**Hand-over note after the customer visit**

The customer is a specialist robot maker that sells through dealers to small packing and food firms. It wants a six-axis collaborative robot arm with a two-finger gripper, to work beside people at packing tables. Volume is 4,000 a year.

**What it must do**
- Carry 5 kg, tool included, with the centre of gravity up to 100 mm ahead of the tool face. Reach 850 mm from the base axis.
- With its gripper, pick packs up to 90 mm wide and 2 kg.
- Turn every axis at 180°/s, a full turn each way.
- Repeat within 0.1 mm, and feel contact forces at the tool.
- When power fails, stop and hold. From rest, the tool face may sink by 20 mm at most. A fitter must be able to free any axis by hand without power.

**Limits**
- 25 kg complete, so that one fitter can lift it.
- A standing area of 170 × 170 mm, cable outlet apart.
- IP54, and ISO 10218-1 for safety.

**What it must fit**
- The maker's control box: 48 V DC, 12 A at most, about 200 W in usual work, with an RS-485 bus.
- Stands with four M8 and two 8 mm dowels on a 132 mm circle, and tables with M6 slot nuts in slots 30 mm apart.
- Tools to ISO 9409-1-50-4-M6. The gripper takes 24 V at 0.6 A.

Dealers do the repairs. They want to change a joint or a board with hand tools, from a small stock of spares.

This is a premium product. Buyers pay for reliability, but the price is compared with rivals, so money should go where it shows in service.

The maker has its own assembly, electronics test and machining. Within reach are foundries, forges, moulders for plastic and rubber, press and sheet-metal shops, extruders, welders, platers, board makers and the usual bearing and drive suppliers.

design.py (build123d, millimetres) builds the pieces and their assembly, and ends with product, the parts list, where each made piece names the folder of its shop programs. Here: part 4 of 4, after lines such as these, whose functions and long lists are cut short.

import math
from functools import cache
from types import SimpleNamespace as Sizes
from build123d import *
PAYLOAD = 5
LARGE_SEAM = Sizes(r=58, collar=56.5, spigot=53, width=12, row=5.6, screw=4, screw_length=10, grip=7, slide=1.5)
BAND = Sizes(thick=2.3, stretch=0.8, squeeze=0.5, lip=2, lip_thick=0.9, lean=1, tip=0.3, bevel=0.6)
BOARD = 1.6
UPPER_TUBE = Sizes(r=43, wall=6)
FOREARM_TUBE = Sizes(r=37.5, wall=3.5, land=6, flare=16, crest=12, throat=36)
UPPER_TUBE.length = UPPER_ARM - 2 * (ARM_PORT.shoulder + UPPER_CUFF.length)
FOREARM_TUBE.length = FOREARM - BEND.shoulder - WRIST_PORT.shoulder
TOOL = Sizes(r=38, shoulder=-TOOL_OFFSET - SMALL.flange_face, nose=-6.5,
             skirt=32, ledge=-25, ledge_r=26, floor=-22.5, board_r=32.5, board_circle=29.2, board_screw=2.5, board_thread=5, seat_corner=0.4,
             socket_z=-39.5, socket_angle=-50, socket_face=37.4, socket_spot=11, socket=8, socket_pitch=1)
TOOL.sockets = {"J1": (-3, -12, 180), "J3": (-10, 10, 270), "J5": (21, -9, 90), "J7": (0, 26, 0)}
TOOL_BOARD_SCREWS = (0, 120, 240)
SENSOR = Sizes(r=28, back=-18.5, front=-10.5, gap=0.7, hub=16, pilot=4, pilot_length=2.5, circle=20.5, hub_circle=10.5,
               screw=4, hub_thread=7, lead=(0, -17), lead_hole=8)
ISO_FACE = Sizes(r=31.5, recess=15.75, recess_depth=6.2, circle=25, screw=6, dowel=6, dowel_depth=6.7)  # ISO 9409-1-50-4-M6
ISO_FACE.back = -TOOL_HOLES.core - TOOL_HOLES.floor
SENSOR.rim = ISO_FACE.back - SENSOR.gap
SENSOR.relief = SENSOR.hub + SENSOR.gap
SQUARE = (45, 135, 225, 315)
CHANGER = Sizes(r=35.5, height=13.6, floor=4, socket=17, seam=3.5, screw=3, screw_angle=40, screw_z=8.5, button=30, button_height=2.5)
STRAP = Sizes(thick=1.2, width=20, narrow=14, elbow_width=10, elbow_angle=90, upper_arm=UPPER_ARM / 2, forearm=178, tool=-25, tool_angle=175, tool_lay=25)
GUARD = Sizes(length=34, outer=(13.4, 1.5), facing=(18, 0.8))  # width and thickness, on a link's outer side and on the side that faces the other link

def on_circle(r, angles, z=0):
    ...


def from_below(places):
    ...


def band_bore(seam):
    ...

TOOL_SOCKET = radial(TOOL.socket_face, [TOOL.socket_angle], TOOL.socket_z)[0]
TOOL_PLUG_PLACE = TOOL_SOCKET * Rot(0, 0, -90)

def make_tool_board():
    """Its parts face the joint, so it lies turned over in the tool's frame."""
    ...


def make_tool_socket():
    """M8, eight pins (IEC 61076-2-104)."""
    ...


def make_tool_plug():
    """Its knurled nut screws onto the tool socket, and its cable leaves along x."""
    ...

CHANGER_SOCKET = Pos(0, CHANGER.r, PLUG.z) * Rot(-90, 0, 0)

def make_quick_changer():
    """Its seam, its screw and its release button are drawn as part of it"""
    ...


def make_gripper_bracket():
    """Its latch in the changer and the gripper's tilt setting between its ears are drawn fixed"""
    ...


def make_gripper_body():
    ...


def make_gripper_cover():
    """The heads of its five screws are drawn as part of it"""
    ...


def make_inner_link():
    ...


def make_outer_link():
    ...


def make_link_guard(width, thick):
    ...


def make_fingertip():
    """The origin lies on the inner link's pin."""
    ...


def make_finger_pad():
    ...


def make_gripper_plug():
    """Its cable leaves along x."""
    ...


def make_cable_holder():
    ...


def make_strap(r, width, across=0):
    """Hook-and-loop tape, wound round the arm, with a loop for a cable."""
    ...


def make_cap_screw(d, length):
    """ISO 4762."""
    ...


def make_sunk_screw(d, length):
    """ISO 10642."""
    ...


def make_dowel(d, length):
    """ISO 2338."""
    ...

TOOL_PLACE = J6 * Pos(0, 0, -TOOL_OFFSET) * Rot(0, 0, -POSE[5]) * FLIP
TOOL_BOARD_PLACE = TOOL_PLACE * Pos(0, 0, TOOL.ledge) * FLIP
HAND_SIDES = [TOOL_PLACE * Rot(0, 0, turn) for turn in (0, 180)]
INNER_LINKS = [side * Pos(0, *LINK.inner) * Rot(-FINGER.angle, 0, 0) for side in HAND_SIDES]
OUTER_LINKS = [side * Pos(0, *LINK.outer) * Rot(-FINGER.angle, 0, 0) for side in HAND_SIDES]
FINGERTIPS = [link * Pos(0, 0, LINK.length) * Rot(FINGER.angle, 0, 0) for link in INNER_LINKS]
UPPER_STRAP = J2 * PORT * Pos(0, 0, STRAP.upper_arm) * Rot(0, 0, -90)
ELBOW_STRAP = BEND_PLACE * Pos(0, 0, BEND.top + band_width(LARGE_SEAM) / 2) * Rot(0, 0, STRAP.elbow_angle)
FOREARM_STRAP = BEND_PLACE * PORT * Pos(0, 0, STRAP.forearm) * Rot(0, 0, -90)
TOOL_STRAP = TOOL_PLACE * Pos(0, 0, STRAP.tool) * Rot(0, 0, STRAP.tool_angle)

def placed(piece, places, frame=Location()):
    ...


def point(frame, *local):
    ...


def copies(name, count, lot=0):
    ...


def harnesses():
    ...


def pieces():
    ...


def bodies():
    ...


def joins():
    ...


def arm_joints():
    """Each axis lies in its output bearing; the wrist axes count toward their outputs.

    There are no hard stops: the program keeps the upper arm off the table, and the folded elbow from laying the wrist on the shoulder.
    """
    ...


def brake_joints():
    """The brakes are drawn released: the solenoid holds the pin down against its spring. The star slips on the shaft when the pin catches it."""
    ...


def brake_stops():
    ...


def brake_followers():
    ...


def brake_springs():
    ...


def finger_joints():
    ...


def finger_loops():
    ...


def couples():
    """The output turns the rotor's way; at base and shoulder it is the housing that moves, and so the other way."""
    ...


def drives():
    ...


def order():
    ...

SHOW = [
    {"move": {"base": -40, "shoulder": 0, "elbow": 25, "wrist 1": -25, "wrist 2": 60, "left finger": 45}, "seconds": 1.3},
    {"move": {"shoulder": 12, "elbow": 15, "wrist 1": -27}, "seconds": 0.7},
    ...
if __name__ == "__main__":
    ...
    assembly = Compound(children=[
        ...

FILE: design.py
        *placed(make_sunk_screw(SENSOR.screw, 8), from_below(on_circle(SENSOR.circle, SQUARE, TOOL.floor)), TOOL_PLACE),  # Sensor rim screw
        *placed(make_sunk_screw(SENSOR.screw, 10), on_circle(SENSOR.hub_circle, SQUARE, -ISO_FACE.recess_depth), TOOL_PLACE),  # Sensor screw
        TOOL_BOARD_PLACE * make_tool_board(),  # Tool board-1
        *placed(make_cap_screw(TOOL.board_screw, 6), on_circle(TOOL.board_circle, TOOL_BOARD_SCREWS, BOARD), TOOL_BOARD_PLACE),  # Tool board screw
        TOOL_PLACE * TOOL_SOCKET * make_tool_socket(),  # Tool socket-1
        TOOL_PLACE * Pos(ISO_FACE.circle, 0, -6) * make_dowel(ISO_FACE.dowel, 10),  # Tool dowel-1
        TOOL_PLACE * make_quick_changer(),  # Quick changer-1
        *placed(make_cap_screw(ISO_FACE.screw, 12), on_circle(ISO_FACE.circle, SQUARE, CHANGER.floor), TOOL_PLACE),  # Changer screw
        TOOL_PLACE * make_gripper_bracket(),  # Gripper bracket-1
        TOOL_PLACE * make_gripper_body(),  # Gripper body-1
        *placed(make_gripper_cover(), HAND_SIDES),  # Gripper cover
        *placed(make_inner_link(), INNER_LINKS),  # Inner link
        *placed(make_outer_link(), OUTER_LINKS),  # Outer link
        *placed(make_link_guard(*GUARD.outer), [link * Rot(0, 0, 180) for link in INNER_LINKS] + OUTER_LINKS),  # Link guard
        *placed(make_link_guard(*GUARD.facing), INNER_LINKS + [link * Rot(0, 0, 180) for link in OUTER_LINKS]),  # Link shield
        *placed(make_fingertip(), FINGERTIPS),  # Fingertip
        *placed(make_finger_pad(), FINGERTIPS),  # Finger pad
        TOOL_PLACE * CHANGER_SOCKET * make_gripper_plug(),  # Gripper plug-1
        TOOL_PLACE * TOOL_PLUG_PLACE * make_tool_plug(),  # Tool plug-1
        TOOL_PLACE * make_cable_holder(),  # Cable holder-1
        UPPER_STRAP * make_strap(UPPER_TUBE.r, STRAP.width),  # Upper arm strap-1
        ELBOW_STRAP * make_strap(band_bore(LARGE_SEAM) + BAND.thick, STRAP.elbow_width, 90),  # Elbow strap-1
        FOREARM_STRAP * make_strap(FOREARM_TUBE.r, STRAP.width),  # Forearm strap-1
        TOOL_STRAP * make_strap(TOOL.r, STRAP.narrow, STRAP.tool_lay),  # Tool strap-1
    ])

    product = {
        "name": "Six-axis collaborative robot arm, 5 kg, with two-finger gripper",
        "yearly": 4000,
        "pieces": pieces(),
        "bodies": bodies(),
        "joins": joins(),
        "joints": arm_joints() + brake_joints() + finger_joints(),
        "stops": brake_stops(),
        "followers": brake_followers(),
        "springs": brake_springs(),
        "loops": finger_loops(),
        "couples": couples(),
        "drives": drives(),
        "tools": [{"on": "Tool flange-1", "at": point(TOOL_PLACE), "payload_kg": PAYLOAD}],
        "harnesses": harnesses(),
        "order": order(),
        "show": SHOW,
        "stands": False,
        "mounted": ["Mounting plate-1", *copies("Table screw", 4)],
        "spec": {"grams": 20600 + 840 + 730, "volts": 48, "watts": 200, "ip": 54,  # arm, gripper, mounting plate
                 "loads": [{"on": "Tool flange-1", "newtons": 10 * PAYLOAD, "way": [0, 0, -1], "at": point(TOOL_PLACE)}],
                 "mates": [["Foot-1", "PCD 132"], ["Tool flange-1", "PCD 50"]]},
    }
